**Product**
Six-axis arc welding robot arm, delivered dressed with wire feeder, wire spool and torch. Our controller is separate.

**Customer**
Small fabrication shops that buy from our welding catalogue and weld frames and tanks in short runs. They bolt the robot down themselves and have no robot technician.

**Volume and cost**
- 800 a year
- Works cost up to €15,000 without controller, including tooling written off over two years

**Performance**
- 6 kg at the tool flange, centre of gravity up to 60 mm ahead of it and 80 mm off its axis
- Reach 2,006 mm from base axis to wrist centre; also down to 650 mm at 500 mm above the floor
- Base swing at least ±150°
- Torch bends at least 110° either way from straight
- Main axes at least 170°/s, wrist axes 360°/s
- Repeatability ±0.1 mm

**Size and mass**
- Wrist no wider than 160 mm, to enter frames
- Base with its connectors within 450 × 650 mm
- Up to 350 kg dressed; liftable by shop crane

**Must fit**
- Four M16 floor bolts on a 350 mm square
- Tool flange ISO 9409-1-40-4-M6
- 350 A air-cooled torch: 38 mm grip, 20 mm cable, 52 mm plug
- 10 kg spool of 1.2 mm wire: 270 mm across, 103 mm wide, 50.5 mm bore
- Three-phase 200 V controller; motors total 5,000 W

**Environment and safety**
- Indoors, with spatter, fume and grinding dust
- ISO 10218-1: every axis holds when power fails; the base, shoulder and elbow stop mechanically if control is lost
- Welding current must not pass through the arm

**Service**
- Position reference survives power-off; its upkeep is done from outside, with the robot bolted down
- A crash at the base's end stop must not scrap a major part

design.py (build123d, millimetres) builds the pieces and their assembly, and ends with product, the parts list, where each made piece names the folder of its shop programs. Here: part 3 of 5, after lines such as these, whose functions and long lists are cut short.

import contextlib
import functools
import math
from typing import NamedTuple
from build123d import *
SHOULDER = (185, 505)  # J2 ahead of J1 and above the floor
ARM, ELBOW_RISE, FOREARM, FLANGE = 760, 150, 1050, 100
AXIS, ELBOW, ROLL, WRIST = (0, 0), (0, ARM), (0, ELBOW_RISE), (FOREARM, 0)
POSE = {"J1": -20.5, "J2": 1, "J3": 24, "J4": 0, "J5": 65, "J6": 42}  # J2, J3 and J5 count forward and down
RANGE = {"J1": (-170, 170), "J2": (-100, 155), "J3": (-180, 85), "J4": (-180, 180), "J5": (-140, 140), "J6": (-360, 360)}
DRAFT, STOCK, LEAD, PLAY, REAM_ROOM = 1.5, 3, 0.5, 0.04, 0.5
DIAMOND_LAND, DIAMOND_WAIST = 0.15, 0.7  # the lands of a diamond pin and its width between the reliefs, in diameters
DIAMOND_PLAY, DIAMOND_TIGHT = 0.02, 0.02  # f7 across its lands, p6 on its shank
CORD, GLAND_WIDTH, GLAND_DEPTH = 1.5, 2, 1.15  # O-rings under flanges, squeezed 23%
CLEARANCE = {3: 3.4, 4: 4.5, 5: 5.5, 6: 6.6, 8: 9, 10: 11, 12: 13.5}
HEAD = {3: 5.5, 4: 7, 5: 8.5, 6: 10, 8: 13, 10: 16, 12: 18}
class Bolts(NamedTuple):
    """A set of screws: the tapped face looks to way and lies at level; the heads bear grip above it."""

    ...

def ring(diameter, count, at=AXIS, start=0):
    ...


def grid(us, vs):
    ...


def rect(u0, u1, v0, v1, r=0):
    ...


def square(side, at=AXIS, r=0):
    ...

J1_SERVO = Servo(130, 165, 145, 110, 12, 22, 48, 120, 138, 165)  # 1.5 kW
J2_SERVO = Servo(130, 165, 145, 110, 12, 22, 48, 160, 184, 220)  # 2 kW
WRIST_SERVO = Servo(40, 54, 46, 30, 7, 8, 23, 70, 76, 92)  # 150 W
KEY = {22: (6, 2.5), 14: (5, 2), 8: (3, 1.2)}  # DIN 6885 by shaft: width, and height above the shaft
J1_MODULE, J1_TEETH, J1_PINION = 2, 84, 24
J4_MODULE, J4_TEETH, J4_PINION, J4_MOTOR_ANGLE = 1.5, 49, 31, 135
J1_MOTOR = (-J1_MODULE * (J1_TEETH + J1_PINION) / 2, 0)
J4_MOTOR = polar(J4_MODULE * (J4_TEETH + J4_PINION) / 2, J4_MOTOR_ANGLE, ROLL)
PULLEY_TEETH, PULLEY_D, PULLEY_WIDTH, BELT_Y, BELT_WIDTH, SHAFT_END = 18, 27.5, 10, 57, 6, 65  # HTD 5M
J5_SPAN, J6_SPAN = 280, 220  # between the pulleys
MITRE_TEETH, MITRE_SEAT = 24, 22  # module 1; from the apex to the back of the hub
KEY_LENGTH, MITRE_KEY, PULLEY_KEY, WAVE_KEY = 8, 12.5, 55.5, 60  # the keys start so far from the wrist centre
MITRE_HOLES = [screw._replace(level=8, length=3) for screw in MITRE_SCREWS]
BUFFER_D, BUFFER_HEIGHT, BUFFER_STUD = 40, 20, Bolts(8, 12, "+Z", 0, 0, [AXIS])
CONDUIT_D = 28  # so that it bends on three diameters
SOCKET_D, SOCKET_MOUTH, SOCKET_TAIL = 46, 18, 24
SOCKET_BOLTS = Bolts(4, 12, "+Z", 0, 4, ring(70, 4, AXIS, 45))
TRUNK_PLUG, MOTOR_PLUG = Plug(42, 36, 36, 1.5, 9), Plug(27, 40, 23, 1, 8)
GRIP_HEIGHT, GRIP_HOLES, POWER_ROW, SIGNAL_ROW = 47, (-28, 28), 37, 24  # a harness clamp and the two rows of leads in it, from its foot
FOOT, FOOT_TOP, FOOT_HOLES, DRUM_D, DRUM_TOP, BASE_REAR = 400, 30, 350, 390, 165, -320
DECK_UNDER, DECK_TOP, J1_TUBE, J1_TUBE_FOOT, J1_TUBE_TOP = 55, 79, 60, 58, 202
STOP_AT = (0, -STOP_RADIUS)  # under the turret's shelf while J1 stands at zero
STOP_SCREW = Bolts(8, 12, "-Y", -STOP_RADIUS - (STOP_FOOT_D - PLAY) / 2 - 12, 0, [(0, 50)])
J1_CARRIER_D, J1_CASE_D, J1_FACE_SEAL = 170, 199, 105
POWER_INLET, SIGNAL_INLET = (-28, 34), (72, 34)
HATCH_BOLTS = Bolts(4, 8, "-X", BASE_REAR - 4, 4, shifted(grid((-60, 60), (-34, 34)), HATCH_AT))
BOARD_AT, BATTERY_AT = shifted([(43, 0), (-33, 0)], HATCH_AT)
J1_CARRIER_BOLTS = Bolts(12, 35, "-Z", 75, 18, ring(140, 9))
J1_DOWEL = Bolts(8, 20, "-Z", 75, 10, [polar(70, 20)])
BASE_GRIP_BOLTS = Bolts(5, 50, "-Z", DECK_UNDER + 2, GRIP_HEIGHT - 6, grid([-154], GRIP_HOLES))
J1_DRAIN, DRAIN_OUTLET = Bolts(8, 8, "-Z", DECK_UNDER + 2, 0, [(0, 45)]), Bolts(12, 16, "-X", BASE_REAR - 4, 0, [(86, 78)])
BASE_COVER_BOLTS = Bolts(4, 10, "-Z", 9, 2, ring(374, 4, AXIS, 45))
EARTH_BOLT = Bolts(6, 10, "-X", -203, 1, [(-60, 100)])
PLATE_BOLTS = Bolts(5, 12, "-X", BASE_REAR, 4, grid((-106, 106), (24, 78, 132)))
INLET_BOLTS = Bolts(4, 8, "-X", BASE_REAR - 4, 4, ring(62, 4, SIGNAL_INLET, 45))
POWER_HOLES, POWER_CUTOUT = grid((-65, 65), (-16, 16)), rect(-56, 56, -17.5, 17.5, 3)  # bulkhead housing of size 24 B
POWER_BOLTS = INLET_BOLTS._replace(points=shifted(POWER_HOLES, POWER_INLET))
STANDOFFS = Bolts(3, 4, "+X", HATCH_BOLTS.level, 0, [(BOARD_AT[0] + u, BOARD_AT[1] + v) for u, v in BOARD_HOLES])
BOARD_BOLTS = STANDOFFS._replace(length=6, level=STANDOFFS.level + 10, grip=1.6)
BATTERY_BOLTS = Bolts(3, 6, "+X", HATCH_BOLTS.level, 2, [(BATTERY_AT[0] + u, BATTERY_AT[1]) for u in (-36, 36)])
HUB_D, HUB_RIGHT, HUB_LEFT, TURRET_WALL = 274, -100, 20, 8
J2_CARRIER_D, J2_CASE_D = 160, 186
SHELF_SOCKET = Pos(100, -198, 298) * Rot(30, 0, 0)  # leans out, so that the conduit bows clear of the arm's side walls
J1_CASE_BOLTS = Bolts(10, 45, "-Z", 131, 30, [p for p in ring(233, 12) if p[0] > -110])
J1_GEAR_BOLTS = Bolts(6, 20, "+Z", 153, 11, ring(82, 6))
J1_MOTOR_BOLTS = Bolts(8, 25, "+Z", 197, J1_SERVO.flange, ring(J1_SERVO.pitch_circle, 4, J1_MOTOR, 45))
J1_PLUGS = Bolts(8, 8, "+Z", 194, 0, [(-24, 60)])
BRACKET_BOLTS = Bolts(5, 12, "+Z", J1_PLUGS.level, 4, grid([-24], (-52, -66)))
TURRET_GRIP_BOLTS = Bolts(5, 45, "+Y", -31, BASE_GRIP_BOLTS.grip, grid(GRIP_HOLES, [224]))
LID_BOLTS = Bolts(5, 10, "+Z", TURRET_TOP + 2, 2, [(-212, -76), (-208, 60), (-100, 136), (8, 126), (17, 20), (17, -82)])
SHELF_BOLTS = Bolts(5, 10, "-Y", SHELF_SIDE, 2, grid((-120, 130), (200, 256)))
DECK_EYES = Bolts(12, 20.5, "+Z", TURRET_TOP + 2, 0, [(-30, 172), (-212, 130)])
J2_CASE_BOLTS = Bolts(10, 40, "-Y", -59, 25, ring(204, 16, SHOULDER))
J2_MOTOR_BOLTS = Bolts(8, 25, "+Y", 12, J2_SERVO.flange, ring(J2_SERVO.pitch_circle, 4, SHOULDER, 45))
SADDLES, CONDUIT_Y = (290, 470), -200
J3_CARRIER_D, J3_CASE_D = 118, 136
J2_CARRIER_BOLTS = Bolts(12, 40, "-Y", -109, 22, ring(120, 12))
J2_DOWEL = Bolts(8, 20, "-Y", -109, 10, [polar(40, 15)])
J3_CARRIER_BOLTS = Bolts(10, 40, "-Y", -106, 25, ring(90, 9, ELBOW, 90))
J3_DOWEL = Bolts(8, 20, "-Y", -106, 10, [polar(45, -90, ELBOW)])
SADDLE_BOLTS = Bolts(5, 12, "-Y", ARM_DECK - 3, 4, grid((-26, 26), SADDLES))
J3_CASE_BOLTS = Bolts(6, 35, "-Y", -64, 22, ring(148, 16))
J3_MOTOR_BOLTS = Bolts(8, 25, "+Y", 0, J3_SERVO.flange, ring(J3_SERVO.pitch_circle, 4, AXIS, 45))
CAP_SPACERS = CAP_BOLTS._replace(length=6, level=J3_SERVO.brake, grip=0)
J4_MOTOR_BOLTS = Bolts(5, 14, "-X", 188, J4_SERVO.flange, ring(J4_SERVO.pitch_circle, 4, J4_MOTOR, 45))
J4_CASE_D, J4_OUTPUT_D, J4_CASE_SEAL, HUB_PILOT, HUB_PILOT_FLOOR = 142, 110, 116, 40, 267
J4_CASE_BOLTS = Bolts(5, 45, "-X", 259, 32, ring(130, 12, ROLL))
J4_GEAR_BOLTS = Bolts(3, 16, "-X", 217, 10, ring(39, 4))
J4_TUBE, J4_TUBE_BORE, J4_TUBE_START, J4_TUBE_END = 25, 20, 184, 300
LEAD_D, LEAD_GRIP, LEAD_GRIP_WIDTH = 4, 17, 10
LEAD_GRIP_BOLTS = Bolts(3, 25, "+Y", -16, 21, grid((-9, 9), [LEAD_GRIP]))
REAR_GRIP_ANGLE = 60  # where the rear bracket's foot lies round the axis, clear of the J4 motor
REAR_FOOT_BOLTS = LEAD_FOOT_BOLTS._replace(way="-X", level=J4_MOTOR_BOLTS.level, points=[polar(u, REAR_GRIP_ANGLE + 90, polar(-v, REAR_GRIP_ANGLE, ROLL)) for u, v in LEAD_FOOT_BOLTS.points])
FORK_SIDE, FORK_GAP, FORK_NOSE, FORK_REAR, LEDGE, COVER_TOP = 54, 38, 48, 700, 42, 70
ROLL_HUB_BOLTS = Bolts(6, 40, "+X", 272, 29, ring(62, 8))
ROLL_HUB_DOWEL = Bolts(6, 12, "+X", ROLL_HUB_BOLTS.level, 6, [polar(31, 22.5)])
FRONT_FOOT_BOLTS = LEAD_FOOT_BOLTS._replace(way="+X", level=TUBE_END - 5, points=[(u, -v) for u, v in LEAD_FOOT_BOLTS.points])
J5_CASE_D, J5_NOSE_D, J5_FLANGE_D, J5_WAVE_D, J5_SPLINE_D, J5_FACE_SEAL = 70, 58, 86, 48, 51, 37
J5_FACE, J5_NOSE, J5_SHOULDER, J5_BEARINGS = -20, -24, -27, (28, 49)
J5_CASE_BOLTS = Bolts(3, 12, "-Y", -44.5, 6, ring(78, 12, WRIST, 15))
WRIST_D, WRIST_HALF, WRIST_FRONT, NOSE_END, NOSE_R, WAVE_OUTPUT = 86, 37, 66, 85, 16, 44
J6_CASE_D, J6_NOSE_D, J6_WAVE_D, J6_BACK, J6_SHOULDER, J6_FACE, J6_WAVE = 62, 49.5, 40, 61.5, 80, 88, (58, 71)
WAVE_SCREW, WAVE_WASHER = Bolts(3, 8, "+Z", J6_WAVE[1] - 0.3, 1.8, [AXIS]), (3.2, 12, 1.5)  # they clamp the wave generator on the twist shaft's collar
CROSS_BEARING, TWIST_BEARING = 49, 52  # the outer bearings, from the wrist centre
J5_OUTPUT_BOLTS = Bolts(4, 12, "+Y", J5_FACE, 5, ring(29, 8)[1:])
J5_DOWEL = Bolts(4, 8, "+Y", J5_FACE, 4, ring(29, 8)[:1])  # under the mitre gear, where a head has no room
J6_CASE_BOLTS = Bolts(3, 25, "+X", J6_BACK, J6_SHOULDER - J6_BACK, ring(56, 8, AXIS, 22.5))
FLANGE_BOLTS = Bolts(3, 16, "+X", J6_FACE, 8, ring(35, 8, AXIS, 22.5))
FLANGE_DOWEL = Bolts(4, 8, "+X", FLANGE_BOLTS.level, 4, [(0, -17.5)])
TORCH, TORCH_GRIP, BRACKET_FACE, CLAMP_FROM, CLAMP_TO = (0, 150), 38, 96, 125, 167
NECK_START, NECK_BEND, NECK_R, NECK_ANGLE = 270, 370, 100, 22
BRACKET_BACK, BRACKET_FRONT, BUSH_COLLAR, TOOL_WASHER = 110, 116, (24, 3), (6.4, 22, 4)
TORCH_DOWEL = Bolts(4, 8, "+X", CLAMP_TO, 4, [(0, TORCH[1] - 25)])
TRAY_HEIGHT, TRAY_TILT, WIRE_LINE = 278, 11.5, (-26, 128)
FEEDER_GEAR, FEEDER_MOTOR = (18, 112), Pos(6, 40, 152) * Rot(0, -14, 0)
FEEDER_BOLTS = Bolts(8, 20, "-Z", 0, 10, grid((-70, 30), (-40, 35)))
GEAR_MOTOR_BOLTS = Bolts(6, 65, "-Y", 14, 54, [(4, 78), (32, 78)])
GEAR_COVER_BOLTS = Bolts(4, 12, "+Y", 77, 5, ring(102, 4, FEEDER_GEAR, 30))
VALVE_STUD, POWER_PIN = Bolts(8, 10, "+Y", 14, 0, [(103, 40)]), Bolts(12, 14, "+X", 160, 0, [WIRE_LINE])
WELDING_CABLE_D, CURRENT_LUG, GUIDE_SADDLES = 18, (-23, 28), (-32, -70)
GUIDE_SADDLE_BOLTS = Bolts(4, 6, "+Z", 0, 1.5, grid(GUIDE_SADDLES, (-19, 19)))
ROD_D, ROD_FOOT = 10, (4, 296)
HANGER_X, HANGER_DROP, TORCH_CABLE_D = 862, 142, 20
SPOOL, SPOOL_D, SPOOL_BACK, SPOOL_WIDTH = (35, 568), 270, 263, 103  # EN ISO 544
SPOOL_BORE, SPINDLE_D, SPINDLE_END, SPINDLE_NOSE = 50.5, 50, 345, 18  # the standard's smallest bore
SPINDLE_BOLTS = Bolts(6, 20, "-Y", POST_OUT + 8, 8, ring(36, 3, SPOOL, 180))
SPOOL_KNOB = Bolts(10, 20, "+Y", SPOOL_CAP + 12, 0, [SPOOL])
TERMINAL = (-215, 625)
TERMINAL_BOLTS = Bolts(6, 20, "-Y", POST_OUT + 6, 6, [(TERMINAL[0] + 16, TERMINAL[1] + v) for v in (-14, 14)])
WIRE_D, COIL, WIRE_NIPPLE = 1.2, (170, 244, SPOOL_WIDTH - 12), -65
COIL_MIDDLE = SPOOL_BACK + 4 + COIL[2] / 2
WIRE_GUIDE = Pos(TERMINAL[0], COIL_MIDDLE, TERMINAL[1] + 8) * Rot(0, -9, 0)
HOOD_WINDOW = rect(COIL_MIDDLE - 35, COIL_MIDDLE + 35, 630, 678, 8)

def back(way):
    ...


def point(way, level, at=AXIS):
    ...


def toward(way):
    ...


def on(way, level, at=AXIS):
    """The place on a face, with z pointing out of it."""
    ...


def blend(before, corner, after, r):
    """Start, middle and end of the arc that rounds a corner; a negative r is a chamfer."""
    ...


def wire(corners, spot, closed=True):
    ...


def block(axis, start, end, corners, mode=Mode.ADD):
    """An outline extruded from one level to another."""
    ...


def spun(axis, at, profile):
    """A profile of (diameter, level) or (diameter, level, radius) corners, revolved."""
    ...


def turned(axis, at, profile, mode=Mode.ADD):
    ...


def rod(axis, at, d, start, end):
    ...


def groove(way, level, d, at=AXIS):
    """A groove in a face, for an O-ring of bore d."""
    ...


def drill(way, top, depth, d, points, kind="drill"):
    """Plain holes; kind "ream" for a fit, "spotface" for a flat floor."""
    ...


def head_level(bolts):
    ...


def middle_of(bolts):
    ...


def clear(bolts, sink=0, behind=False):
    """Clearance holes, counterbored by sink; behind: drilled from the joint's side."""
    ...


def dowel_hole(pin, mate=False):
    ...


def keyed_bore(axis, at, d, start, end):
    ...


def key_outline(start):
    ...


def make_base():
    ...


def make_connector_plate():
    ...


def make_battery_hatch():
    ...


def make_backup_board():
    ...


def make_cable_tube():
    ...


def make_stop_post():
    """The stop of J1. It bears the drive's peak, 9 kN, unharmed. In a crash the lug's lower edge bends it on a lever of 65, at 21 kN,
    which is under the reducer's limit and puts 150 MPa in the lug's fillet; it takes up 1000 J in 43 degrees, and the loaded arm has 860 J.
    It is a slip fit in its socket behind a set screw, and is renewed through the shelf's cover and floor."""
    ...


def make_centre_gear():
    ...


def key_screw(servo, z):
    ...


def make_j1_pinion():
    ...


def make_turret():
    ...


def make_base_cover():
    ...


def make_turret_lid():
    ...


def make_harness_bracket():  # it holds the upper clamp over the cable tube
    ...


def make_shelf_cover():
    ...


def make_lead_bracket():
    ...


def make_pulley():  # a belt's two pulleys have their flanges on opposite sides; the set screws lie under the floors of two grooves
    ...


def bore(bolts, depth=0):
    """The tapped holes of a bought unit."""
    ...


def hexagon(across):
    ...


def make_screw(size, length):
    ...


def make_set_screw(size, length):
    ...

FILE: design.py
@functools.cache
def make_dowel(size, length):
    with BuildPart() as pin:
        turned("Z", AXIS, [(0, 0), (size, 0, -0.6), (size, length, -0.6), (0, length)])
    return pin.part


@functools.cache
def make_diamond_pin(size, length):
    """Its lower half is round; the upper half is relieved along x, and bears on two lands."""
    with BuildPart() as pin:
        shank, head = size + DIAMOND_TIGHT, size - DIAMOND_PLAY
        turned("Z", AXIS, [(0, 0), (shank, 0, -0.6), (shank, length / 2 - LEAD), (head - LEAD, length / 2), (head, length / 2), (head, length, -0.6), (0, length)])
        land, waist = DIAMOND_LAND * size / 2, DIAMOND_WAIST * size / 2
        for side in (-1, 1):
            relief = [(land, -size / 2), (size, -size / 2), (size, size / 2), (land, size / 2), (waist, 0)]
            block("Z", length / 2, length, [(side * u, v) for u, v in relief], Mode.SUBTRACT)
    return pin.part


def make_ring(inside, outside, width):
    with BuildPart() as race:
        turned("Z", AXIS, [(inside, 0), (outside, 0), (outside, width), (inside, width)])
    return race.part


def make_lip_seal(shaft, outside, width):
    """Its open side, at z = 0, faces the grease."""
    with BuildPart() as seal:
        t = min((outside - shaft) / 10, 1)
        turned("Z", AXIS, [(shaft, t), (shaft + 3 * t, t), (shaft + 4 * t, width - 2 * t), (outside - 3 * t, width - 2 * t), (outside - 3 * t, 0),
                           (outside, 0, -LEAD * t), (outside, width), (shaft + 2 * t, width), (shaft, 2 * t)])
    return seal.part


def make_key():
    """DIN 6885 A 3x3, where it lies in an 8 mm shaft along z."""
    with BuildPart() as key:
        width, height = KEY[8]
        block("X", 4 + height - width, 4 + height, key_outline(0))
    return key.part


def make_o_ring(inside, cord):
    with BuildPart() as seal:
        Torus((inside + cord) / 2, cord / 2)
    return seal.part


def plug_ends(servo, leave):
    """Where the power and the encoder lead leave their plugs: toward +x, -x or (0) the flange."""
    s, power, encoder = servo.square, 0.2 * servo.square - servo.body, -(servo.brake + servo.length) / 2
    if leave:
        return [(leave * 0.14 * s, -0.61 * s, power), (leave * 0.08 * s, -0.41 * s, encoder)]
    return [(-0.14 * s, -0.61 * s, power + 0.14 * s), (0.12 * s, -0.61 * s, encoder + 0.08 * s)]


def power_socket(servo, leave):
    """The mouth of the angled M23 socket that the two large motors have in place of a power plug."""
    return Pos(plug_ends(servo, leave)[0]) * Rot(0, 90 * leave, 0)


def make_servo(servo, leave, hole, cap_bolts=None, socket=None):
    """The fixed part of a motor: flange, stator, brake, encoder and two keyed plugs."""
    with BuildPart() as motor:
        s, holes = servo.square, ring(servo.pitch_circle, 4, AXIS, 45)
        block("Z", 0, -servo.body, square(s))
        add(rod("Z", AXIS, servo.corners, 0, -servo.body), mode=Mode.INTERSECT)
        for at in ring(s * math.sqrt(2), 4, AXIS, 45):
            block("Z", -servo.flange, -servo.body, square(s - servo.pitch_circle / math.sqrt(2) + 1.8 * hole, at, 0.8 * hole), Mode.SUBTRACT)
        turned("Z", AXIS, [(0, 0.04 * s + 1), (servo.pilot - PLAY, 0.04 * s + 1 - (s > 120), -LEAD), (servo.pilot - PLAY, 0), (0, 0)])
        turned("Z", AXIS, [(0, -servo.body), (0.92 * s, -servo.body), (0.92 * s, -servo.brake, -0.03 * s), (0.62 * s, -servo.brake), (0.62 * s, -servo.length, 0.04 * s), (0, -servo.length)])
        for (x, y, z), half in zip(plug_ends(servo, leave), (0.14 * s, 0.08 * s)):
            block("Y", -0.25 * s, y - 0.8 * half, square(2 * half, (x - leave * half, z - (not leave) * half), half / 3))
        drill("+Z", 8, 38, servo.shaft + 0.1, [AXIS])
        drill("+Z", 0, servo.flange, hole, holes)
        if socket:
            add(rod("Z", AXIS, socket.thread, 0, socket.depth).moved(power_socket(servo, leave)))
        if cap_bolts:
            bore(cap_bolts)
    return motor.part


def make_servo_shaft(servo):
    with BuildPart() as shaft:
        turned("Z", AXIS, [(0, -30), (servo.shaft, -30), (servo.shaft, servo.reach, -LEAD), (0, servo.reach)])
        width, height = KEY[servo.shaft]
        block("X", 0, servo.shaft / 2 + height, rect(-width / 2, width / 2, 9, servo.reach - 2, width / 2))
    return shaft.part


def o_ring_groove(d, level):
    return [(d, level - 2), (d - 4.8, level - 2), (d - 4.8, level + 2), (d, level + 2)]


def race(d, start, end):
    """The main bearings of a reducer, as a ring on the carrier and its groove in the case"""
    return [(d, start), (d + 8, start), (d + 8, end), (d, end)]


def reducer_part(axis, at, profile, through=None, sink=0, tapped=None, pin=None, drain=None):
    with BuildPart() as part:
        turned(axis, at, profile)
        if through:
            clear(through, sink)
        if tapped:
            bore(tapped)
        if pin:
            dowel_hole(pin)
        if drain:
            drill(drain.way, tapped.level, 31, drain.size, drain.points)
    return part.part


def make_j1_case():
    return reducer_part("Z", AXIS, [(170.1, 83), (J1_CASE_D, 83), (J1_CASE_D, 101), (250, 101, -1), (250, 131, -1), (J1_CASE_D - PLAY, 131), *o_ring_groove(J1_CASE_D - PLAY, 139),
                                    (J1_CASE_D - PLAY, 148, -1), (99.1, 148), (99.1, 143), (170.1, 143), *race(170.1, 125, 95)], through=J1_CASE_BOLTS)


def make_j1_carrier():
    return reducer_part("Z", AXIS, [(64, 75), (J1_CARRIER_D - PLAY, 75, -1), *race(J1_CARRIER_D - PLAY, 95, 125), (J1_CARRIER_D - PLAY, 143),
                                    (108.1, 143), (108.1, 106), (64, 106)], tapped=J1_CARRIER_BOLTS, pin=J1_DOWEL, drain=J1_DRAIN)


def make_j1_input():
    return reducer_part("Z", AXIS, [(64, 106), (108, 106), (108, 143), (99 - PLAY, 143), (99 - PLAY, 153, -LEAD), (64, 153)], tapped=J1_GEAR_BOLTS)


def make_j2_case():
    return reducer_part("Y", SHOULDER, [(160.1, -101), (J2_CASE_D, -101), (J2_CASE_D, -84), (221, -84, -1), (221, -59, -1), (J2_CASE_D - PLAY, -59),
                                        *o_ring_groove(J2_CASE_D - PLAY, -48), (J2_CASE_D - PLAY, -29, -1), (160.1, -29), *race(160.1, -60, -90)], through=J2_CASE_BOLTS)


def make_j2_carrier():
    return reducer_part("Y", AXIS, [(0, -109), (J2_CARRIER_D - PLAY, -109, -1), *race(J2_CARRIER_D - PLAY, -90, -60), (J2_CARRIER_D - PLAY, -29),
                                    (44, -29), (44, -50), (25, -50), (25, -98), (0, -98)], tapped=J2_CARRIER_BOLTS, pin=J2_DOWEL)


def make_j3_case():
    return reducer_part("Y", AXIS, [(118.1, -99), (J3_CASE_D, -99), (J3_CASE_D, -86), (159, -86, -1), (159, -64, -1), (J3_CASE_D - PLAY, -64),
                                    *o_ring_groove(J3_CASE_D - PLAY, -54), (J3_CASE_D - PLAY, -41, -1), (118.1, -41), *race(118.1, -66, -90)], through=J3_CASE_BOLTS)


def make_j3_carrier():
    return reducer_part("Y", ELBOW, [(0, -106), (J3_CARRIER_D - PLAY, -106, -1), *race(J3_CARRIER_D - PLAY, -90, -66), (J3_CARRIER_D - PLAY, -41),
                                     (44, -41), (44, -58), (25, -58), (25, -98), (0, -98)], tapped=J3_CARRIER_BOLTS, pin=J3_DOWEL)


INPUT_GEAR_SCREW = key_screw(J2_SERVO, 17)


def make_input_gear(length):
    """The sun shaft that comes with a cycloidal reducer; z counts from the motor's flange."""
    with BuildPart() as gear:
        turned("Z", AXIS, [(22, 10, -LEAD), (40, 10, -1), (40, 54, -3), (24, 54), (24, length, -1), (0, length), (0, 48), (22, 48)])
        keyed_bore("Z", AXIS, 22, 10, 48)
        bore(INPUT_GEAR_SCREW._replace(level=20), 8)
    return gear.part


def make_j4_case():
    return reducer_part("X", ROLL, [(48.1, 225), (J4_CASE_D - PLAY, 225, -LEAD), (J4_CASE_D - PLAY, 259, -LEAD), (J4_OUTPUT_D + 0.1, 259), (J4_OUTPUT_D + 0.1, 245), (48.1, 245)], through=J4_CASE_BOLTS, sink=2)


def make_j4_output():
    return reducer_part("X", AXIS, [(29, 245), (J4_OUTPUT_D, 245), (J4_OUTPUT_D, 272, -LEAD), (HUB_PILOT, 272, -LEAD), (HUB_PILOT, HUB_PILOT_FLOOR), (29, HUB_PILOT_FLOOR)], tapped=ROLL_HUB_BOLTS, pin=ROLL_HUB_DOWEL)


def make_j4_input():
    return reducer_part("X", AXIS, [(29, 217), (48 - PLAY, 217, -LEAD), (48 - PLAY, 244.9), (29, 244.9)], tapped=J4_GEAR_BOLTS)


def make_j5_case():
    flange, heads, chamber, cover = J5_CASE_BOLTS.level, head_level(J5_CASE_BOLTS), -J5_BEARINGS[0] - 3, -J5_BEARINGS[1] + 1
    outside = [(J5_NOSE_D, J5_NOSE, -LEAD), (J5_NOSE_D, J5_SHOULDER), (J5_CASE_D - PLAY, J5_SHOULDER, -LEAD), (J5_CASE_D - PLAY, flange), (J5_FLANGE_D, flange), (J5_FLANGE_D, heads), (J5_CASE_D, heads), (J5_CASE_D, -FORK_SIDE, -1)]
    inside = [(16, -FORK_SIDE), (16, cover), (J5_SPLINE_D + 0.1, cover), (J5_SPLINE_D + 0.1, chamber), (WAVE_OUTPUT + 0.1, chamber), (WAVE_OUTPUT + 0.1, J5_NOSE)]
    return reducer_part("Y", WRIST, outside + inside, through=J5_CASE_BOLTS)


def make_j5_output():
    with BuildPart() as output:
        bearing = -J5_BEARINGS[0]
        flexspline = [(J5_WAVE_D + 0.1, bearing - 5), (J5_WAVE_D + 0.1, bearing - 14), (J5_SPLINE_D, bearing - 14), (J5_SPLINE_D, bearing - 3)]
        turned("Y", AXIS, [(0, bearing + 1), (13, bearing + 1), (13, bearing), (16, bearing), (16, bearing - 5), *flexspline, (WAVE_OUTPUT - PLAY, bearing - 3), (WAVE_OUTPUT - PLAY, J5_FACE, -LEAD), (0, J5_FACE)])
        groove("+Y", J5_FACE, J5_FACE_SEAL)
        bore(J5_OUTPUT_BOLTS)
        dowel_hole(J5_DOWEL)
    return output.part


def make_j5_input():
    with BuildPart() as generator:
        inner, outer = J5_BEARINGS
        cam = [(10, inner + 7), (J5_WAVE_D, inner + 7), (J5_WAVE_D, inner + 14), (10, inner + 14)]
        turned("Z", AXIS, [(0, inner), (8, inner), (8, inner + 5), (10, inner + 5), *cam, (10, outer), (8, outer), (8, SHAFT_END, -LEAD), (0, SHAFT_END)])
        block("X", 0, 4 + KEY[8][1], key_outline(PULLEY_KEY))
    return generator.part


def make_j6_case():
    outside = [(J6_CASE_D - PLAY, J6_BACK, -LEAD), (J6_CASE_D - PLAY, J6_SHOULDER), (J6_NOSE_D, J6_SHOULDER), (J6_NOSE_D, NOSE_END)]
    inside = [(WAVE_OUTPUT + 0.1, NOSE_END), (WAVE_OUTPUT + 0.1, J6_BACK + 3), (J6_WAVE_D + 0.1, J6_BACK + 3), (J6_WAVE_D + 0.1, J6_BACK)]
    return reducer_part("X", AXIS, outside + inside, through=J6_CASE_BOLTS)


def make_j6_output():
    rear, recess = J6_WAVE[1] + 1, head_level(WAVE_SCREW) + WAVE_SCREW.size + 1
    flexspline = [(J6_WAVE_D + 0.1, rear), (J6_WAVE_D + 0.1, J6_BACK + 3), (WAVE_OUTPUT - PLAY, J6_BACK + 3)]
    return reducer_part("X", AXIS, [(0, recess), (14, recess), (14, rear), *flexspline, (WAVE_OUTPUT - PLAY, J6_FACE, -LEAD), (0, J6_FACE)], tapped=FLANGE_BOLTS, pin=FLANGE_DOWEL)


def make_j6_input():
    with BuildPart() as generator:
        hub, front = J6_WAVE
        turned("Z", AXIS, [(8, hub), (14.5, hub, -LEAD), (14.5, front - 6), (J6_WAVE_D, front - 6), (J6_WAVE_D, front, -LEAD), (8, front)])
        keyed_bore("Z", AXIS, 8, hub, front)
    return generator.part


def make_mitre_gear():
    """The apex of the pitch cone is the origin."""
    pitch, slope = MITRE_TEETH / 2, math.sqrt(0.5)
    flank = [(-1.6, 1.0), (-0.6, 0.88), (0, 0.7), (1, 0.27)]  # height above the pitch cone, half thickness
    outer = [Vector(pitch + h * slope, side * t, pitch - h * slope) for side in (1, -1) for h, t in flank[::side]]
    tooth = Solid.make_loft([Wire.make_polygon([p * share for p in outer]) for share in (0.995, 0.72)], ruled=True)
    with BuildPart() as gear:
        turned("Z", AXIS, [(8, 9.2), (15.8, 9.2), (22.2, 12.9), (20, 14), (16, 14), (16, MITRE_SEAT - 0.5), (10.5, MITRE_SEAT - 0.5), (10.5, MITRE_SEAT), (8, MITRE_SEAT)])
        with PolarLocations(0, MITRE_TEETH):
            add(tooth)
        keyed_bore("Z", AXIS, 8, 9, MITRE_SEAT)
        for hole in MITRE_HOLES:
            bore(hole, 5)
    return gear.part


def make_belt(span):
    with BuildPart() as belt:
        inside = PULLEY_D / 2
        for half, mode in ((inside + 1.7, Mode.ADD), (inside, Mode.SUBTRACT)):
            block("Z", 0, BELT_WIDTH, rect(-span - half, half, -half, half, half), mode)
    return belt.part


def make_inlet():
    """The round connector for the signals; its flange lies on z = 0."""
    with BuildPart() as socket:
        block("Z", 0, INLET_BOLTS.grip, square(54, r=5))
        turned("Z", AXIS, [(0, -20), (41, -20, -2), (41, 4), (42, 4), (42, 12), (48, 12, -1), (48, 20, -1), (42, 20), (42, 28, -1), (0, 28)])
        drill("+Z", INLET_BOLTS.grip, INLET_BOLTS.grip, CLEARANCE[4], [(u - SIGNAL_INLET[0], v - SIGNAL_INLET[1]) for u, v in INLET_BOLTS.points])
    return socket.part


def make_power_inlet():
    """A bulkhead housing with its frame of contact modules and four latch pins."""
    with BuildPart() as socket:
        block("Z", 0, POWER_BOLTS.grip, rect(-70, 70, -21.5, 21.5, 4))
        block("Z", 0, 29, rect(-60, 60, -21.5, 21.5, 5))
        block("Z", -20, 0, rect(-55.5, 55.5, -17, 17, 3))
        block("Z", 18, 29, POWER_CUTOUT, Mode.SUBTRACT)
        add([rod("Y", (x, 12), 7, -26, 26) for x in (-36, 36)])
        drill("+Z", POWER_BOLTS.grip, POWER_BOLTS.grip, CLEARANCE[4], POWER_HOLES)
    return socket.part


def make_harness_socket(behind=None):
    """A bulkhead connector that lies sunk in its wall, with the conduit's plug in it; the shelf's takes a second plug from behind."""
    with BuildPart() as socket:
        block("Z", 0, SOCKET_BOLTS.grip, square(62, r=5))
        turned("Z", AXIS, [(0, -SOCKET_TAIL), (SOCKET_D - 1, -SOCKET_TAIL, -2), (SOCKET_D - 1, 5), (SOCKET_D + 6, 5, -1), (SOCKET_D + 6, 13, -1), (SOCKET_D, 13), (CONDUIT_D + 10, SOCKET_MOUTH), (0, SOCKET_MOUTH)])
        if behind:
            add(rod("Z", AXIS, behind.thread, -SOCKET_TAIL, -SOCKET_TAIL - behind.depth))
        clear(SOCKET_BOLTS)
    return socket.part


def make_round_plug(plug):
    """Coupling nut and back shell; its mouth lies on z = 0."""
    with BuildPart() as shell:
        nut, floor = 0.45 * plug.length, plug.depth + 1
        turned("Z", AXIS, [(plug.thread, 0), (plug.d, 0, -LEAD), (plug.d, nut, -1), (plug.d - 5, nut), (plug.d - 5, plug.length, 2), (0, plug.length), (0, floor), (plug.thread, floor)])
    return shell.part


def coupling(plug, male, at=Location()):
    return [{"male": male, "d": plug.thread, "pitch": plug.pitch, "from": at.position, "to": (at * Pos(0, 0, plug.depth + (not male))).position}]


def make_fitting(thread, height):
    """A screwed-in socket or union with a hexagon and a round cap."""
    with BuildPart() as fitting:
        turned("Z", AXIS, [(0, -thread.length), (thread.size, -thread.length, -0.6), (thread.size, 0), (14, 0), (14, height, -1), (0, height)])
        block("Z", 0, 5, hexagon(16))
    return fitting.part


def make_lock_nut():
    """ISO 4035 M12."""
    with BuildPart() as nut:
        turned("Z", AXIS, [(DRAIN_OUTLET.size, 0), (18, 0), (21, 1.2), (21, 4.8), (18, 6), (DRAIN_OUTLET.size, 6)])
        block("Z", 0, 6, hexagon(18), Mode.INTERSECT)
    return nut.part


def make_drain_elbow():
    with BuildPart() as elbow:
        turned("Z", AXIS, [(0, -J1_DRAIN.length), (J1_DRAIN.size, -J1_DRAIN.length, -0.6), (J1_DRAIN.size, 0), (14, 0), (14, 20, 3), (0, 20)])
        add(rod("X", (0, 13), 12, 0, -20))
        add([rod("Z", AXIS, 5, -J1_DRAIN.length, 16), rod("X", (0, 13), 4.8, 0, -20)], mode=Mode.SUBTRACT)
    return elbow.part


def make_buffer():
    with BuildPart() as buffer:
        size, length = BUFFER_STUD[:2]
        turned("Z", AXIS, [(0, -length), (size, -length, -0.6), (size, 0), (BUFFER_D, 0), (BUFFER_D, BUFFER_HEIGHT, 3), (0, BUFFER_HEIGHT)])
    return buffer.part


def make_tube_bush():
    """It is slit, and goes in after the leads; the slit is left off"""
    with BuildPart() as bush:
        turned("Z", AXIS, [(46, -15, 1), (52, -15, -1), (52, 0), (58, 0), (58, 4, 1.5), (46, 4, 4)])
    return bush.part


def make_guide_bush():
    with BuildPart() as bush:
        turned("Z", AXIS, [(17, -10, 0.5), (J4_TUBE_BORE, -10, -LEAD), (J4_TUBE_BORE, 0), (J4_TUBE, 0), (J4_TUBE, 3, 1), (17, 3, 2.5)])
    return bush.part


def make_lead_clamp():
    """Its foot lies on z = 0, and the leads run along y."""
    with BuildPart() as clamp:
        block("Y", -LEAD_GRIP_WIDTH / 2, LEAD_GRIP_WIDTH / 2, rect(-14, 14, 0, LEAD_GRIP_BOLTS.grip + 3, 1.5))
        block("Y", -LEAD_GRIP_WIDTH, LEAD_GRIP_WIDTH, square(2 * LEAD_D + 0.2, (0, -LEAD_GRIP_BOLTS.level), LEAD_D / 2), Mode.SUBTRACT)
        clear(LEAD_GRIP_BOLTS._replace(way="+Z", level=0, points=[(u, 0) for u, _ in LEAD_GRIP_BOLTS.points]), 3)
    return clamp.part


def make_harness_clamp():
    with BuildPart() as clamp:
        block("Y", -8, 8, rect(-36, 36, 0, GRIP_HEIGHT, 2))
        block("Y", -8, 8, [(-19, POWER_ROW + 6.5, 6), (-19, POWER_ROW - 6, 6), (-9, SIGNAL_ROW - 5, 4), (9, SIGNAL_ROW - 5, 4), (19, POWER_ROW - 6, 6), (19, POWER_ROW + 6.5, 6)], Mode.SUBTRACT)
        clear(Bolts(5, 0, "+Z", 0, BASE_GRIP_BOLTS.grip, grid(GRIP_HOLES, [0])), GRIP_HEIGHT - BASE_GRIP_BOLTS.grip)
    return clamp.part


def spacer_thread(screw, foot):
    return screw._replace(way="+Z", level=screw.level - foot.level, points=[AXIS])


def make_standoff(screw, foot):
    with BuildPart() as standoff:
        block("Z", 0, screw.level - foot.level, hexagon(HEAD[foot.size]))
        add(rod("Z", AXIS, foot.size, -foot.length, 0))
        bore(spacer_thread(screw, foot))
    return standoff.part


def make_battery():
    with BuildPart() as battery:
        block("Z", 0, 2, rect(-41, 41, -8, 8, 3))
        block("Z", 0, 20, rect(-29, 29, -24, 24, 3))
        drill("+Z", 2, 2, CLEARANCE[3], [(u - BATTERY_AT[0], 0) for u, _ in BATTERY_BOLTS.points])
    return battery.part


def make_earth_lug():
    with BuildPart() as lug:
        add(rod("Z", AXIS, 12, 0, EARTH_BOLT.grip))
        block("X", -2.5, 2.5, [(-4, 0), (-18, 0), (-18, 4), (-9, 4), (-7, 1), (-4, 1)])
        drill("+Z", EARTH_BOLT.grip, EARTH_BOLT.grip, 6.4, [AXIS])
    return lug.part


def make_insulating_bush():
    with BuildPart() as bush:
        turned("Z", AXIS, [(6.2, BUSH_COLLAR[1]), BUSH_COLLAR, (BUSH_COLLAR[0], 0), (8, 0), (8, -5.5), (6.2, -5.5)])
    return bush.part


def make_lifting_eye():
    with BuildPart() as eye:
        size, length = DECK_EYES[:2]
        turned("Z", AXIS, [(0, -length), (size, -length, -0.6), (size, 0), (30, 0), (30, 5), (19, 10), (0, 10)])
        with Locations(Plane.XZ * Pos(0, 27.5)):
            Torus(21, 6)
    return eye.part


def make_grommet():
    with BuildPart() as grommet:
        turned("Z", AXIS, [(24, -TURRET_WALL - 3), (38, -TURRET_WALL - 3, -1.5), (38, -TURRET_WALL), (34, -TURRET_WALL), (34, 0), (42, 0), (42, 3, 2), (24, 3, 1)])
    return grommet.part


def make_conduit_saddle():
    with BuildPart() as saddle:
        middle, half = SADDLE_BOLTS.level - CONDUIT_Y, CONDUIT_D / 2 + 4
        block("Y", -8, 8, [(-33, 0), (33, 0), (33, 4), (half, 4), (half, middle + half, half - 1), (-half, middle + half, half - 1), (-half, 4), (-33, 4)])
        drill("+Y", 8, 16, CONDUIT_D + 0.4, [(0, middle)])
        drill("+Z", 4, 4, CLEARANCE[5], [(u, 0) for u, _ in SADDLE_BOLTS.points[::2]])
    return saddle.part


def make_cable_saddle():
    with BuildPart() as saddle:
        t, r = GUIDE_SADDLE_BOLTS.grip, WELDING_CABLE_D / 2
        side = [(r, 2 * r, r - 0.1), (r, 0, 2 * t), (25, 0), (25, t), (r + t, t, t), (r + t, 2 * r + t, r + t - 0.1)]
        block("X", -6, 6, side + [(-c[0], *c[1:]) for c in side[::-1]])
        clear(GUIDE_SADDLE_BOLTS._replace(points=[(0, v) for _, v in GUIDE_SADDLE_BOLTS.points[:2]]))
    return saddle.part


def make_feeder_frame():
    with BuildPart() as frame:
        block("Z", 0, 16, rect(-92, 128, -56, 52, 6))
        block("Y", -12, 14, [(-82, 16), (120, 16), (120, 118, 6), (10, 118), (-8, 168, 6), (-82, 168, 6)])
        bore(FEEDER_BOLTS)
        bore(VALVE_STUD)
        drill("+Y", VALVE_STUD.level, 10, 6, grid((-51, -33), [62]))
        clear(GEAR_MOTOR_BOLTS)
        add(rod("X", AXIS, 78, -20, 190).moved(FEEDER_MOTOR), mode=Mode.SUBTRACT)
    return frame.part


def make_feeder_rolls():
    """The roll stand with four feed rolls, two pressure knobs, the wire inlet and the torch socket."""
    with BuildPart() as rolls:
        block("Y", -40, -12, rect(-76, 134, 16, 160, 8))
        add([rod("Y", p, 38, -56, -40) for p in grid((-18, 72), (WIRE_LINE[1] - 20, WIRE_LINE[1] + 20))])
        for x in (-48, 104):
            turned("Z", (x, WIRE_LINE[0]), [(0, 150), (9, 150), (9, 186), (22, 186, -2), (22, 226, -2), (0, 226)])
        turned("X", WIRE_LINE, [(0, -122), (18, -122), (24, -100), (24, 160), (0, 160)])
        block("X", -96, -74, square(22, CURRENT_LUG, 3))
        bore(POWER_PIN)
        clear(GEAR_MOTOR_BOLTS)
    return rolls.part


def make_feeder_motor():
    with BuildPart() as motor:
        add(spun("X", AXIS, [(0, -18), (50, -18, 6), (50, 44), (77, 44, 3), (77, 62), (74, 62), (74, 128), (77, 128), (77, 180, 8), (0, 180)]).moved(FEEDER_MOTOR))
        add(spun("Z", (156, 0), [(0, -43), (20, -43, 2), (20, 43, 2), (0, 43)]).moved(FEEDER_MOTOR))  # brush caps
        add(rod("Y", FEEDER_GEAR, 98, GEAR_MOTOR_BOLTS.level, GEAR_COVER_BOLTS.level))
        add([rod("Y", p, 14, 60, GEAR_COVER_BOLTS.level) for p in GEAR_COVER_BOLTS.points])
        bore(GEAR_MOTOR_BOLTS)
        bore(GEAR_COVER_BOLTS)
    return motor.part


def make_feeder_gear_cover():
    with BuildPart() as cover:
        level = GEAR_COVER_BOLTS.level
        turned("Y", FEEDER_GEAR, [(0, level), (92, level), (92, level + 7, 2), (0, level + 7)])
        add([rod("Y", p, 14, level, head_level(GEAR_COVER_BOLTS)) for p in GEAR_COVER_BOLTS.points])
        clear(GEAR_COVER_BOLTS)
    return cover.part


def make_gas_valve():
    with BuildPart() as valve:
        block("Y", VALVE_STUD.level, 50, rect(86, 120, 22, 58, 4))
        add(rod("Y", *VALVE_STUD.points, VALVE_STUD.size, VALVE_STUD.level, VALVE_STUD.level - VALVE_STUD.length))
        turned("X", (35, 34), [(0, 118), (17, 118), (17, 146, -1), (10, 146), (10, 166), (0, 166)])
    return valve.part


def make_torch_plug():
    with BuildPart() as sleeve:
        turned("X", WIRE_LINE, [(0, 160 - POWER_PIN.length), (POWER_PIN.size, 160 - POWER_PIN.length), (POWER_PIN.size, 160), (50, 160, 8), (52, 215), (42, 282, 6), (30, 284), (26, 300), (0, 300)])
    return sleeve.part


def make_torch_body():
    """Cable support, clamping collar, shock sensor and neck nut."""
    with BuildPart() as body:
        handle = [(0, -82), (24, -82), (36, -60, 20), (36, 104), (30, 108), (30, 116), (TORCH_GRIP, 116, -1)]
        sensor = [(TORCH_GRIP, CLAMP_TO), (60, CLAMP_TO, -2), (60, 204, -2), (52, 204), (52, 212), (56, 212, 2), (56, 234, 4), (44, 238), (44, 252, -2), (30, 252), (30, NECK_START, -2), (0, NECK_START)]
        turned("X", TORCH, handle + sensor)
        dowel_hole(TORCH_DOWEL, mate=True)
    return body.part

NECK_END = Pos(NECK_BEND, 0, TORCH[1]) * Rot(0, NECK_ANGLE, 0) * Pos(50, 0, 0)


def make_torch_neck():
    with BuildPart() as neck:
        corners = [(NECK_START, TORCH[1]), (NECK_BEND, TORCH[1], NECK_R), (NECK_END.position.X, NECK_END.position.Z)]
        sweep(Face(Wire.make_circle(9, Plane(on("+X", NECK_START, TORCH)))), wire(corners, lambda p: point("Y", 0, p), closed=False))
    return neck.part


def make_torch_nozzle():
    """The gas nozzle round the contact tip."""
    with BuildPart() as nozzle:
        turned("X", AXIS, [(0, 0), (25, 0, -1), (25, 52), (19, 74), (16, 74), (21, 50), (21, 26), (8, 26), (8, 66), (4, 73), (1.4, 73), (1.4, 30), (0, 30)])
    return nozzle.part


def make_hanger():
    """A spring hanger with a clamping eye on the rod, and a ring for the torch cable."""
    with BuildPart() as hanger:
        turned("Z", AXIS, [(0, -8), (12, -8), (12, -22), (28, -22, 4), (28, -88, 4), (14, -88), (14, 14 - HANGER_DROP), (0, 14 - HANGER_DROP)])
        for z, inside in ((0, ROD_D), (-HANGER_DROP, TORCH_CABLE_D + 2)):
            turned("X", (0, z), [(inside, -11), (inside + 14, -11, 2), (inside + 14, 11, 2), (inside, 11)])
    return hanger.part


def make_spool():
    with BuildPart() as spool:
        inner = SPOOL_WIDTH - 8
        turned("Z", AXIS, [(SPOOL_BORE, 0), (SPOOL_D, 0), (SPOOL_D, 4), (COIL[0], 4), (COIL[0], inner), (SPOOL_D, inner), (SPOOL_D, SPOOL_WIDTH), (SPOOL_D - 6, SPOOL_WIDTH), (SPOOL_D - 6, inner + 3), (126, inner + 3), (126, SPOOL_WIDTH), (SPOOL_BORE, SPOOL_WIDTH)])
        with Locations((0, 0, inner + 5)), PolarLocations(97.5, 36):
            Box(72, 2.5, 5)
    return spool.part


def make_spool_hood():
    with BuildPart() as hood:
        level = SPINDLE_BOLTS.level
        turned("Y", SPOOL, [(0, level - 2), (308, level - 2, 14), (312, level + 108), (308, level + 108), (304, level, 12), (0, level)])
        clear(SPINDLE_BOLTS)
        block("X", -120, -40, HOOD_WINDOW, Mode.SUBTRACT)  # the wire's way out
    return hood.part


def make_spool_knob():
    with BuildPart() as knob:
        turned("Z", AXIS, [(0, -SPOOL_KNOB.length), (10, -SPOOL_KNOB.length, -0.6), (10, 0), (24, 0), (20, 16, 3), (0, 16)])
        block("X", -4, 4, [(-10, 3), (10, 3), (36, 12, 5), (32, 28, 7), (0, 14), (-32, 28, 7), (-36, 12, 5)])
    return knob.part


def make_line_terminal():
    with BuildPart() as terminal:
        block("Y", TERMINAL_BOLTS.level, COIL_MIDDLE + 13.5, rect(TERMINAL[0] - 40, TERMINAL[0] + 40, TERMINAL[1] - 28, TERMINAL[1] + 28, 12))
        add(spun("X", AXIS, [(0, WIRE_NIPPLE), (20, WIRE_NIPPLE, -1), (20, 0), (0, 0)]).moved(WIRE_GUIDE))
        add(spun("X", AXIS, [(0, WIRE_NIPPLE), (3, WIRE_NIPPLE), (3, 24, 140), (12, 44), (0, 44)]).moved(WIRE_GUIDE), mode=Mode.SUBTRACT)  # bore with a trumpet mouth
        bore(TERMINAL_BOLTS)
    return terminal.part


# ================================================================ assembly
BASE = Rot(0, 0, -90)
TURRET = BASE * Rot(0, 0, POSE["J1"])
LOWER_ARM = TURRET * Pos(SHOULDER[0], 0, SHOULDER[1]) * Rot(0, POSE["J2"], 0)
UPPER_ARM = LOWER_ARM * Pos(0, 0, ARM) * Rot(0, POSE["J3"], 0)
ROLL_AXIS = UPPER_ARM * Pos(0, 0, ELBOW_RISE)
FORE = ROLL_AXIS * Rot(POSE["J4"], 0, 0)
HAND = FORE * Pos(FOREARM, 0, 0) * Rot(0, POSE["J5"], 0)
TOOL = HAND * Rot(POSE["J6"], 0, 0)
TRAY = Pos(0, 0, TRAY_HEIGHT) * Rot(0, -TRAY_TILT, 0)
FRAME = {"base": BASE, "turret": TURRET, "lower arm": LOWER_ARM, "elbow": UPPER_ARM, "forearm": FORE, "wrist": HAND, "flange": TOOL, "spool": TURRET,
         "J1 input": TURRET, "J1 rotor": TURRET, "J2 rotor": TURRET, "J3 rotor": UPPER_ARM, "J4 input": ROLL_AXIS, "J4 rotor": UPPER_ARM,
         "J5 input": FORE, "J5 rotor": FORE, "J6 input": HAND, "J6 cross shaft": FORE, "J6 rotor": FORE}
MOTOR = {"J1": on("-Z", J1_MOTOR_BOLTS.level, J1_MOTOR), "J2": on("-Y", J2_MOTOR_BOLTS.level, SHOULDER), "J3": on("-Y", J3_MOTOR_BOLTS.level),
         "J4": on("+X", J4_MOTOR_BOLTS.level, J4_MOTOR), "J5": on("-Y", -LEDGE, (FOREARM - J5_SPAN, 0)), "J6": on("+Y", LEDGE, (FOREARM - J6_SPAN, 0))}
J1_ROTOR = MOTOR["J1"] * Rot(0, 0, 180 / J1_PINION)
J4_ROTOR, J4_WHEEL = MOTOR["J4"] * Rot(0, 0, J4_MOTOR_ANGLE), Rot(J4_MOTOR_ANGLE, 0, 0)
RIGHT_AXLE, LEFT_AXLE, TWIST_AXLE = on("-Y", 0, WRIST), on("+Y", 0, WRIST), on("+X", 0) * Rot(0, 0, 180 / MITRE_TEETH + POSE["J5"])
PULLEYS = {"J5 rotor": MOTOR["J5"] * Pos(0, 0, SHAFT_END - LEDGE) * Rot(180, 0, 0), "J5 input": RIGHT_AXLE * Pos(0, 0, SHAFT_END - PULLEY_WIDTH),
           "J6 rotor": MOTOR["J6"] * Pos(0, 0, SHAFT_END - LEDGE) * Rot(180, 0, 0), "J6 cross shaft": LEFT_AXLE * Pos(0, 0, SHAFT_END - PULLEY_WIDTH)}
BRAKE_HOLES = CAP_SPACERS._replace(way="-Z", level=-CAP_SPACERS.level)
POWER_SOCKETS = {"J1": power_socket(J1_SERVO, 1), "J2": power_socket(J2_SERVO, -1)}
LEAD_GRIPS = {"elbow": on("-X", REAR_FOOT_BOLTS.level, ROLL) * Rot(0, 0, 90 - REAR_GRIP_ANGLE), "forearm": on("+X", FRONT_FOOT_BOLTS.level) * Rot(0, 0, 180)}
BODIES, COPIES, STANDARD = {body: [] for body in FRAME}, {}, {}


def fit(name, body, piece, *places):
    """Copies of a piece on a body."""
    copies = []
    for place in places or [Location()]:
        COPIES.setdefault(name, []).append(f"{name}-{len(COPIES.get(name, [])) + 1}")
        BODIES[body].append(COPIES[name][-1])
        copies.append(FRAME[body] * place * piece)
    return copies


def seats(*sets):
    return [on(b.way, head_level(b), p) for b in sets for p in b.points]


def screws(name, body, *sets, at=(Location(),)):
    STANDARD[name] = {"bought": f"ISO4762 M{sets[0].size}x{sets[0].length}", "finish": "blackened steel"}
    return fit(name, body, make_screw(*sets[0][:2]), *[frame * place for frame in at for place in seats(*sets)])


def set_screws(name, body, bolts, at=Location()):
    STANDARD[name] = {"bought": f"ISO4026 M{bolts.size}x{bolts.length}", "finish": "blackened steel"}
    return fit(name, body, make_set_screw(*bolts[:2]), *[at * place for place in seats(bolts)])


def dowels(name, body, *pins):
    STANDARD[name] = {"bought": f"ISO2338 {pins[0].size}x{pins[0].length}"}
    return fit(name, body, make_dowel(*pins[0][:2]), *[place * Pos(0, 0, -pins[0].length) for place in seats(*pins)])


def diamond_pin(name, body, pin, centre=AXIS, in_mate=False):
    """It clocks two pieces that a pilot or a round dowel locates at centre, so its reliefs face that way. in_mate: the mate holds its round half."""
    STANDARD[name] = bought(f"hardened and ground diamond dowel pin {pin.size}x{pin.length}, shank p6, lands f7", "steel", "steel", round(0.0055 * pin.size**2 * pin.length, 1))
    at, out = point(pin.way, pin.level, *pin.points), toward(back(pin.way) if in_mate else pin.way)
    joint = Plane(at, x_dir=point(pin.way, pin.level, centre) - at, z_dir=out)
    return fit(name, body, make_diamond_pin(*pin[:2]), joint.location * Pos(0, 0, -pin.length / 2))


def face_seal(name, body, inside, *faces):
    """O-rings in their glands; z of each place points into the gland."""
    STANDARD[name] = {"bought": f"ORING {inside}x{CORD}"}
    return fit(name, body, make_o_ring(inside, CORD), *[place * Pos(0, 0, GLAND_DEPTH / 2) for place in faces])


def where(body, *spot):
    return (FRAME[body] * Pos(*spot)).position


def heading(frame, direction):
    return (frame * Pos(direction)).position - frame.position


def put(names, frame=BASE, way="+Z", travel=60):
    """A step of the assembly: pieces or single copies that come from one side."""
    return {"put": [copy for name in names.split(", ") for copy in COPIES.get(name, [name])], "from": heading(frame, toward(way)), "travel": travel}


def through_lid(names):
    """A step that comes down through the lid's opening and then forward, over the cable tube."""
    return {"put": put(names)["put"], "path": [heading(TURRET, move) for move in ((0, 0, 30), (-70, 0, 0), (0, 0, 190))]}


def group(name, first, *steps):
    return {"group": name, "steps": [{"put": put(first)["put"]}, *steps]}


def run(body, radius, *corners):
    """A cable's way on one body: straight between the corners, and round each on that radius."""
    spots = [Vector(c) for c in corners]
    marks = [(spots[0], spots[1] - spots[0])]
    for before, corner, after in zip(spots, spots[1:], spots[2:]):
        start, middle, end = blend(before, corner, after, radius)
        marks += [(start, corner - before), (middle, end - start), (end, after - corner)]
    marks.append((spots[-1], spots[-1] - spots[-2]))
    return [via(body, spot, direction) for spot, direction in marks]


def beside(corners, by, z):
    """A level way, moved to its left."""
    spots = [Vector(*c, z) for c in corners]
    lefts = [toward("+Z").cross(b - a).normalized() for a, b in zip(spots, spots[1:])]
    return [spot + (a + b) * (by / (1 + a.dot(b))) for spot, a, b in zip(spots, lefts[:1] + lefts, lefts + lefts[-1:])]


def via(body, spot, direction):
    return [body, where(body, *spot), heading(FRAME[body], Vector(direction).normalized())]


def lead(d, *through, finish="black rubber"):
    return {"d": d, "finish": finish, "through": list(through)}


def plug(joint, servo, leave, which):
    return (MOTOR[joint] * Pos(plug_ends(servo, leave)[which])).position


def hinge(name, parent, child, at, way):
    limits = {"range": [end - POSE[name] for end in RANGE[name]]} if name in RANGE else {}
    return {"name": name, "type": "hinge", "on": parent, "moves": child, "at": where(child, *at), "axis": heading(FRAME[child], toward(way)), **limits}


def made(material, finish, *names):
    return {name: {"folder": name.lower().replace(" ", "_"), "material": material, "finish": finish} for name in names}


def bought(name, finish, material, grams, tapped=()):
    return {"bought": name, "finish": finish, "material": material, "grams": grams, **({"threads": tapped} if tapped else {})}


if __name__ == "__main__":
    pulley, mitre_gear, key, buffer, wrist_shaft = make_pulley(), make_mitre_gear(), make_key(), make_buffer(), make_servo_shaft(WRIST_SERVO)
    harness_clamp, lead_bracket, lead_clamp = make_harness_clamp(), make_lead_bracket(), make_lead_clamp()
    small_inner, small_outer = make_ring(8, 10.6, 5), make_ring(10.7, 16, 5)
    cross_seats = [LEFT_AXLE * Pos(0, 0, z) for z in (MITRE_SEAT, CROSS_BEARING)]
    twist_seats = [TWIST_AXLE * Pos(0, 0, z) for z in (MITRE_SEAT, TWIST_BEARING)]
    input_seats = {body: frame * Pos(0, 0, z) for body, frame, z in zip(("wrist", "forearm"), (on("-Y", 0), RIGHT_AXLE), J5_BEARINGS)}
    assembly = Compound(children=[
        *fit("Base", "base", make_base()),  # Base
        *fit("Cable tube", "base", make_cable_tube()),  # Cable tube
        *fit("Tube bush", "base", make_tube_bush(), on("+Z", J1_TUBE_TOP), on("-Z", DECK_UNDER)),  # Tube bush
        *fit("Stop post", "base", make_stop_post(), Pos(*STOP_AT)),  # Stop post
        *set_screws("Stop screw", "base", STOP_SCREW),  # Stop screw
        *fit("Harness clamp", "base", harness_clamp, on("-Z", BASE_GRIP_BOLTS.level, middle_of(BASE_GRIP_BOLTS)) * Rot(0, 0, 90)),  # Harness clamp
        *screws("Base clamp screw", "base", BASE_GRIP_BOLTS),  # Base clamp screw
        *fit("Drain elbow", "base", make_drain_elbow(), *seats(J1_DRAIN)),  # Drain elbow
        *fit("Drain outlet", "base", make_fitting(DRAIN_OUTLET, 14), *seats(DRAIN_OUTLET)),  # Drain outlet
        *fit("Drain nut", "base", make_lock_nut(), on("+X", BASE_REAR, *DRAIN_OUTLET.points)),  # Drain nut
        *fit("Connector plate", "base", make_connector_plate()),  # Connector plate
        *screws("Connector plate screw", "base", PLATE_BOLTS),  # Connector plate screw
        *fit("Inlet", "base", make_inlet(), on("-X", INLET_BOLTS.level, SIGNAL_INLET)),  # Inlet
        *fit("Power inlet", "base", make_power_inlet(), on("-X", POWER_BOLTS.level, POWER_INLET)),  # Power inlet
        *screws("Inlet screw", "base", INLET_BOLTS, POWER_BOLTS),  # Inlet screw
        *fit("Battery hatch", "base", make_battery_hatch()),  # Battery hatch
        *screws("Hatch screw", "base", HATCH_BOLTS),  # Hatch screw
        *fit("Standoff", "base", make_standoff(BOARD_BOLTS, STANDOFFS), *seats(STANDOFFS)),  # Standoff
        *fit("Backup board", "base", make_backup_board(), on("+X", BOARD_BOLTS.level, BOARD_AT)),  # Backup board
        *screws("Board screw", "base", BOARD_BOLTS),  # Board screw
        *fit("Battery", "base", make_battery(), on("+X", BATTERY_BOLTS.level, BATTERY_AT)),  # Battery
        *screws("Battery screw", "base", BATTERY_BOLTS),  # Battery screw
        *fit("Base cover", "base", make_base_cover()),  # Base cover
        *screws("Base cover screw", "base", BASE_COVER_BOLTS),  # Base cover screw
        *fit("Earth lug", "base", make_earth_lug(), on("-X", EARTH_BOLT.level, *EARTH_BOLT.points) * Rot(0, 0, 180)),  # Earth lug
        *screws("Earth screw", "base", EARTH_BOLT),  # Earth screw
        *face_seal("Deck O ring", "base", J1_FACE_SEAL, on("-Z", J1_CARRIER_BOLTS.level)),  # Deck O ring
        *fit("J1 carrier", "base", make_j1_carrier()),  # J1 carrier
        *screws("J1 carrier screw", "base", J1_CARRIER_BOLTS),  # J1 carrier screw
        *diamond_pin("Carrier dowel", "base", J1_DOWEL, in_mate=True),  # Carrier dowel
        *fit("Turret", "turret", make_turret()),  # Turret
        *fit("J1 case", "turret", make_j1_case()),  # J1 case
        *fit("J1 O ring", "turret", make_o_ring(194, 3), Pos(0, 0, 139)),  # J1 O ring
        *screws("J1 case screw", "turret", J1_CASE_BOLTS),  # J1 case screw
        *fit("J1 input sleeve", "J1 input", make_j1_input()),  # J1 input sleeve
        *fit("Centre gear", "J1 input", make_centre_gear()),  # Centre gear
        *screws("Centre gear screw", "J1 input", J1_GEAR_BOLTS),  # Centre gear screw
        *fit("J1 seal", "turret", make_lip_seal(J1_TUBE, 75, 8), Pos(0, 0, 178)),  # J1 seal
        *face_seal("Motor O ring", "turret", J1_SERVO.pilot, MOTOR["J1"], MOTOR["J2"]),  # Motor O ring
        *fit("J1 motor", "turret", make_servo(J1_SERVO, 1, 9, socket=MOTOR_PLUG), MOTOR["J1"]),  # J1 motor
        *fit("J1 motor shaft", "J1 rotor", make_servo_shaft(J1_SERVO), J1_ROTOR),  # J1 motor shaft
        *fit("J1 pinion", "J1 rotor", make_j1_pinion(), J1_ROTOR),  # J1 pinion
        *set_screws("Key screw", "J1 rotor", key_screw(J1_SERVO, 17), J1_ROTOR),  # Key screw
        *screws("J1 motor screw", "turret", J1_MOTOR_BOLTS),  # J1 motor screw
        *fit("J1 grease plug", "turret", make_set_screw(*J1_PLUGS[:2]), *seats(J1_PLUGS)),  # J1 grease plug
        *fit("Harness bracket", "turret", make_harness_bracket()),  # Harness bracket
        *screws("Harness bracket screw", "turret", BRACKET_BOLTS),  # Harness bracket screw
        *fit("Harness clamp", "turret", harness_clamp, on("+Y", TURRET_GRIP_BOLTS.level, middle_of(TURRET_GRIP_BOLTS))),  # Harness clamp
        *screws("Turret clamp screw", "turret", TURRET_GRIP_BOLTS),  # Turret clamp screw
        *fit("Turret lid", "turret", make_turret_lid()),  # Turret lid
        *screws("Lid screw", "turret", LID_BOLTS),  # Lid screw
        *fit("Shelf cover", "turret", make_shelf_cover()),  # Shelf cover
        *screws("Shelf cover screw", "turret", SHELF_BOLTS),  # Shelf cover screw
        *fit("Shelf socket", "turret", make_harness_socket(TRUNK_PLUG), SHELF_SOCKET),  # Shelf socket
        *fit("Trunk plug", "turret", make_round_plug(TRUNK_PLUG), SHELF_SOCKET * on("-Z", -SOCKET_TAIL)),  # Trunk plug
        *fit("Motor plug", "turret", make_round_plug(MOTOR_PLUG), *[MOTOR[j] * place for j, place in POWER_SOCKETS.items()]),  # Motor plug
        *screws("Shelf socket screw", "turret", SOCKET_BOLTS, at=[SHELF_SOCKET]),  # Shelf socket screw
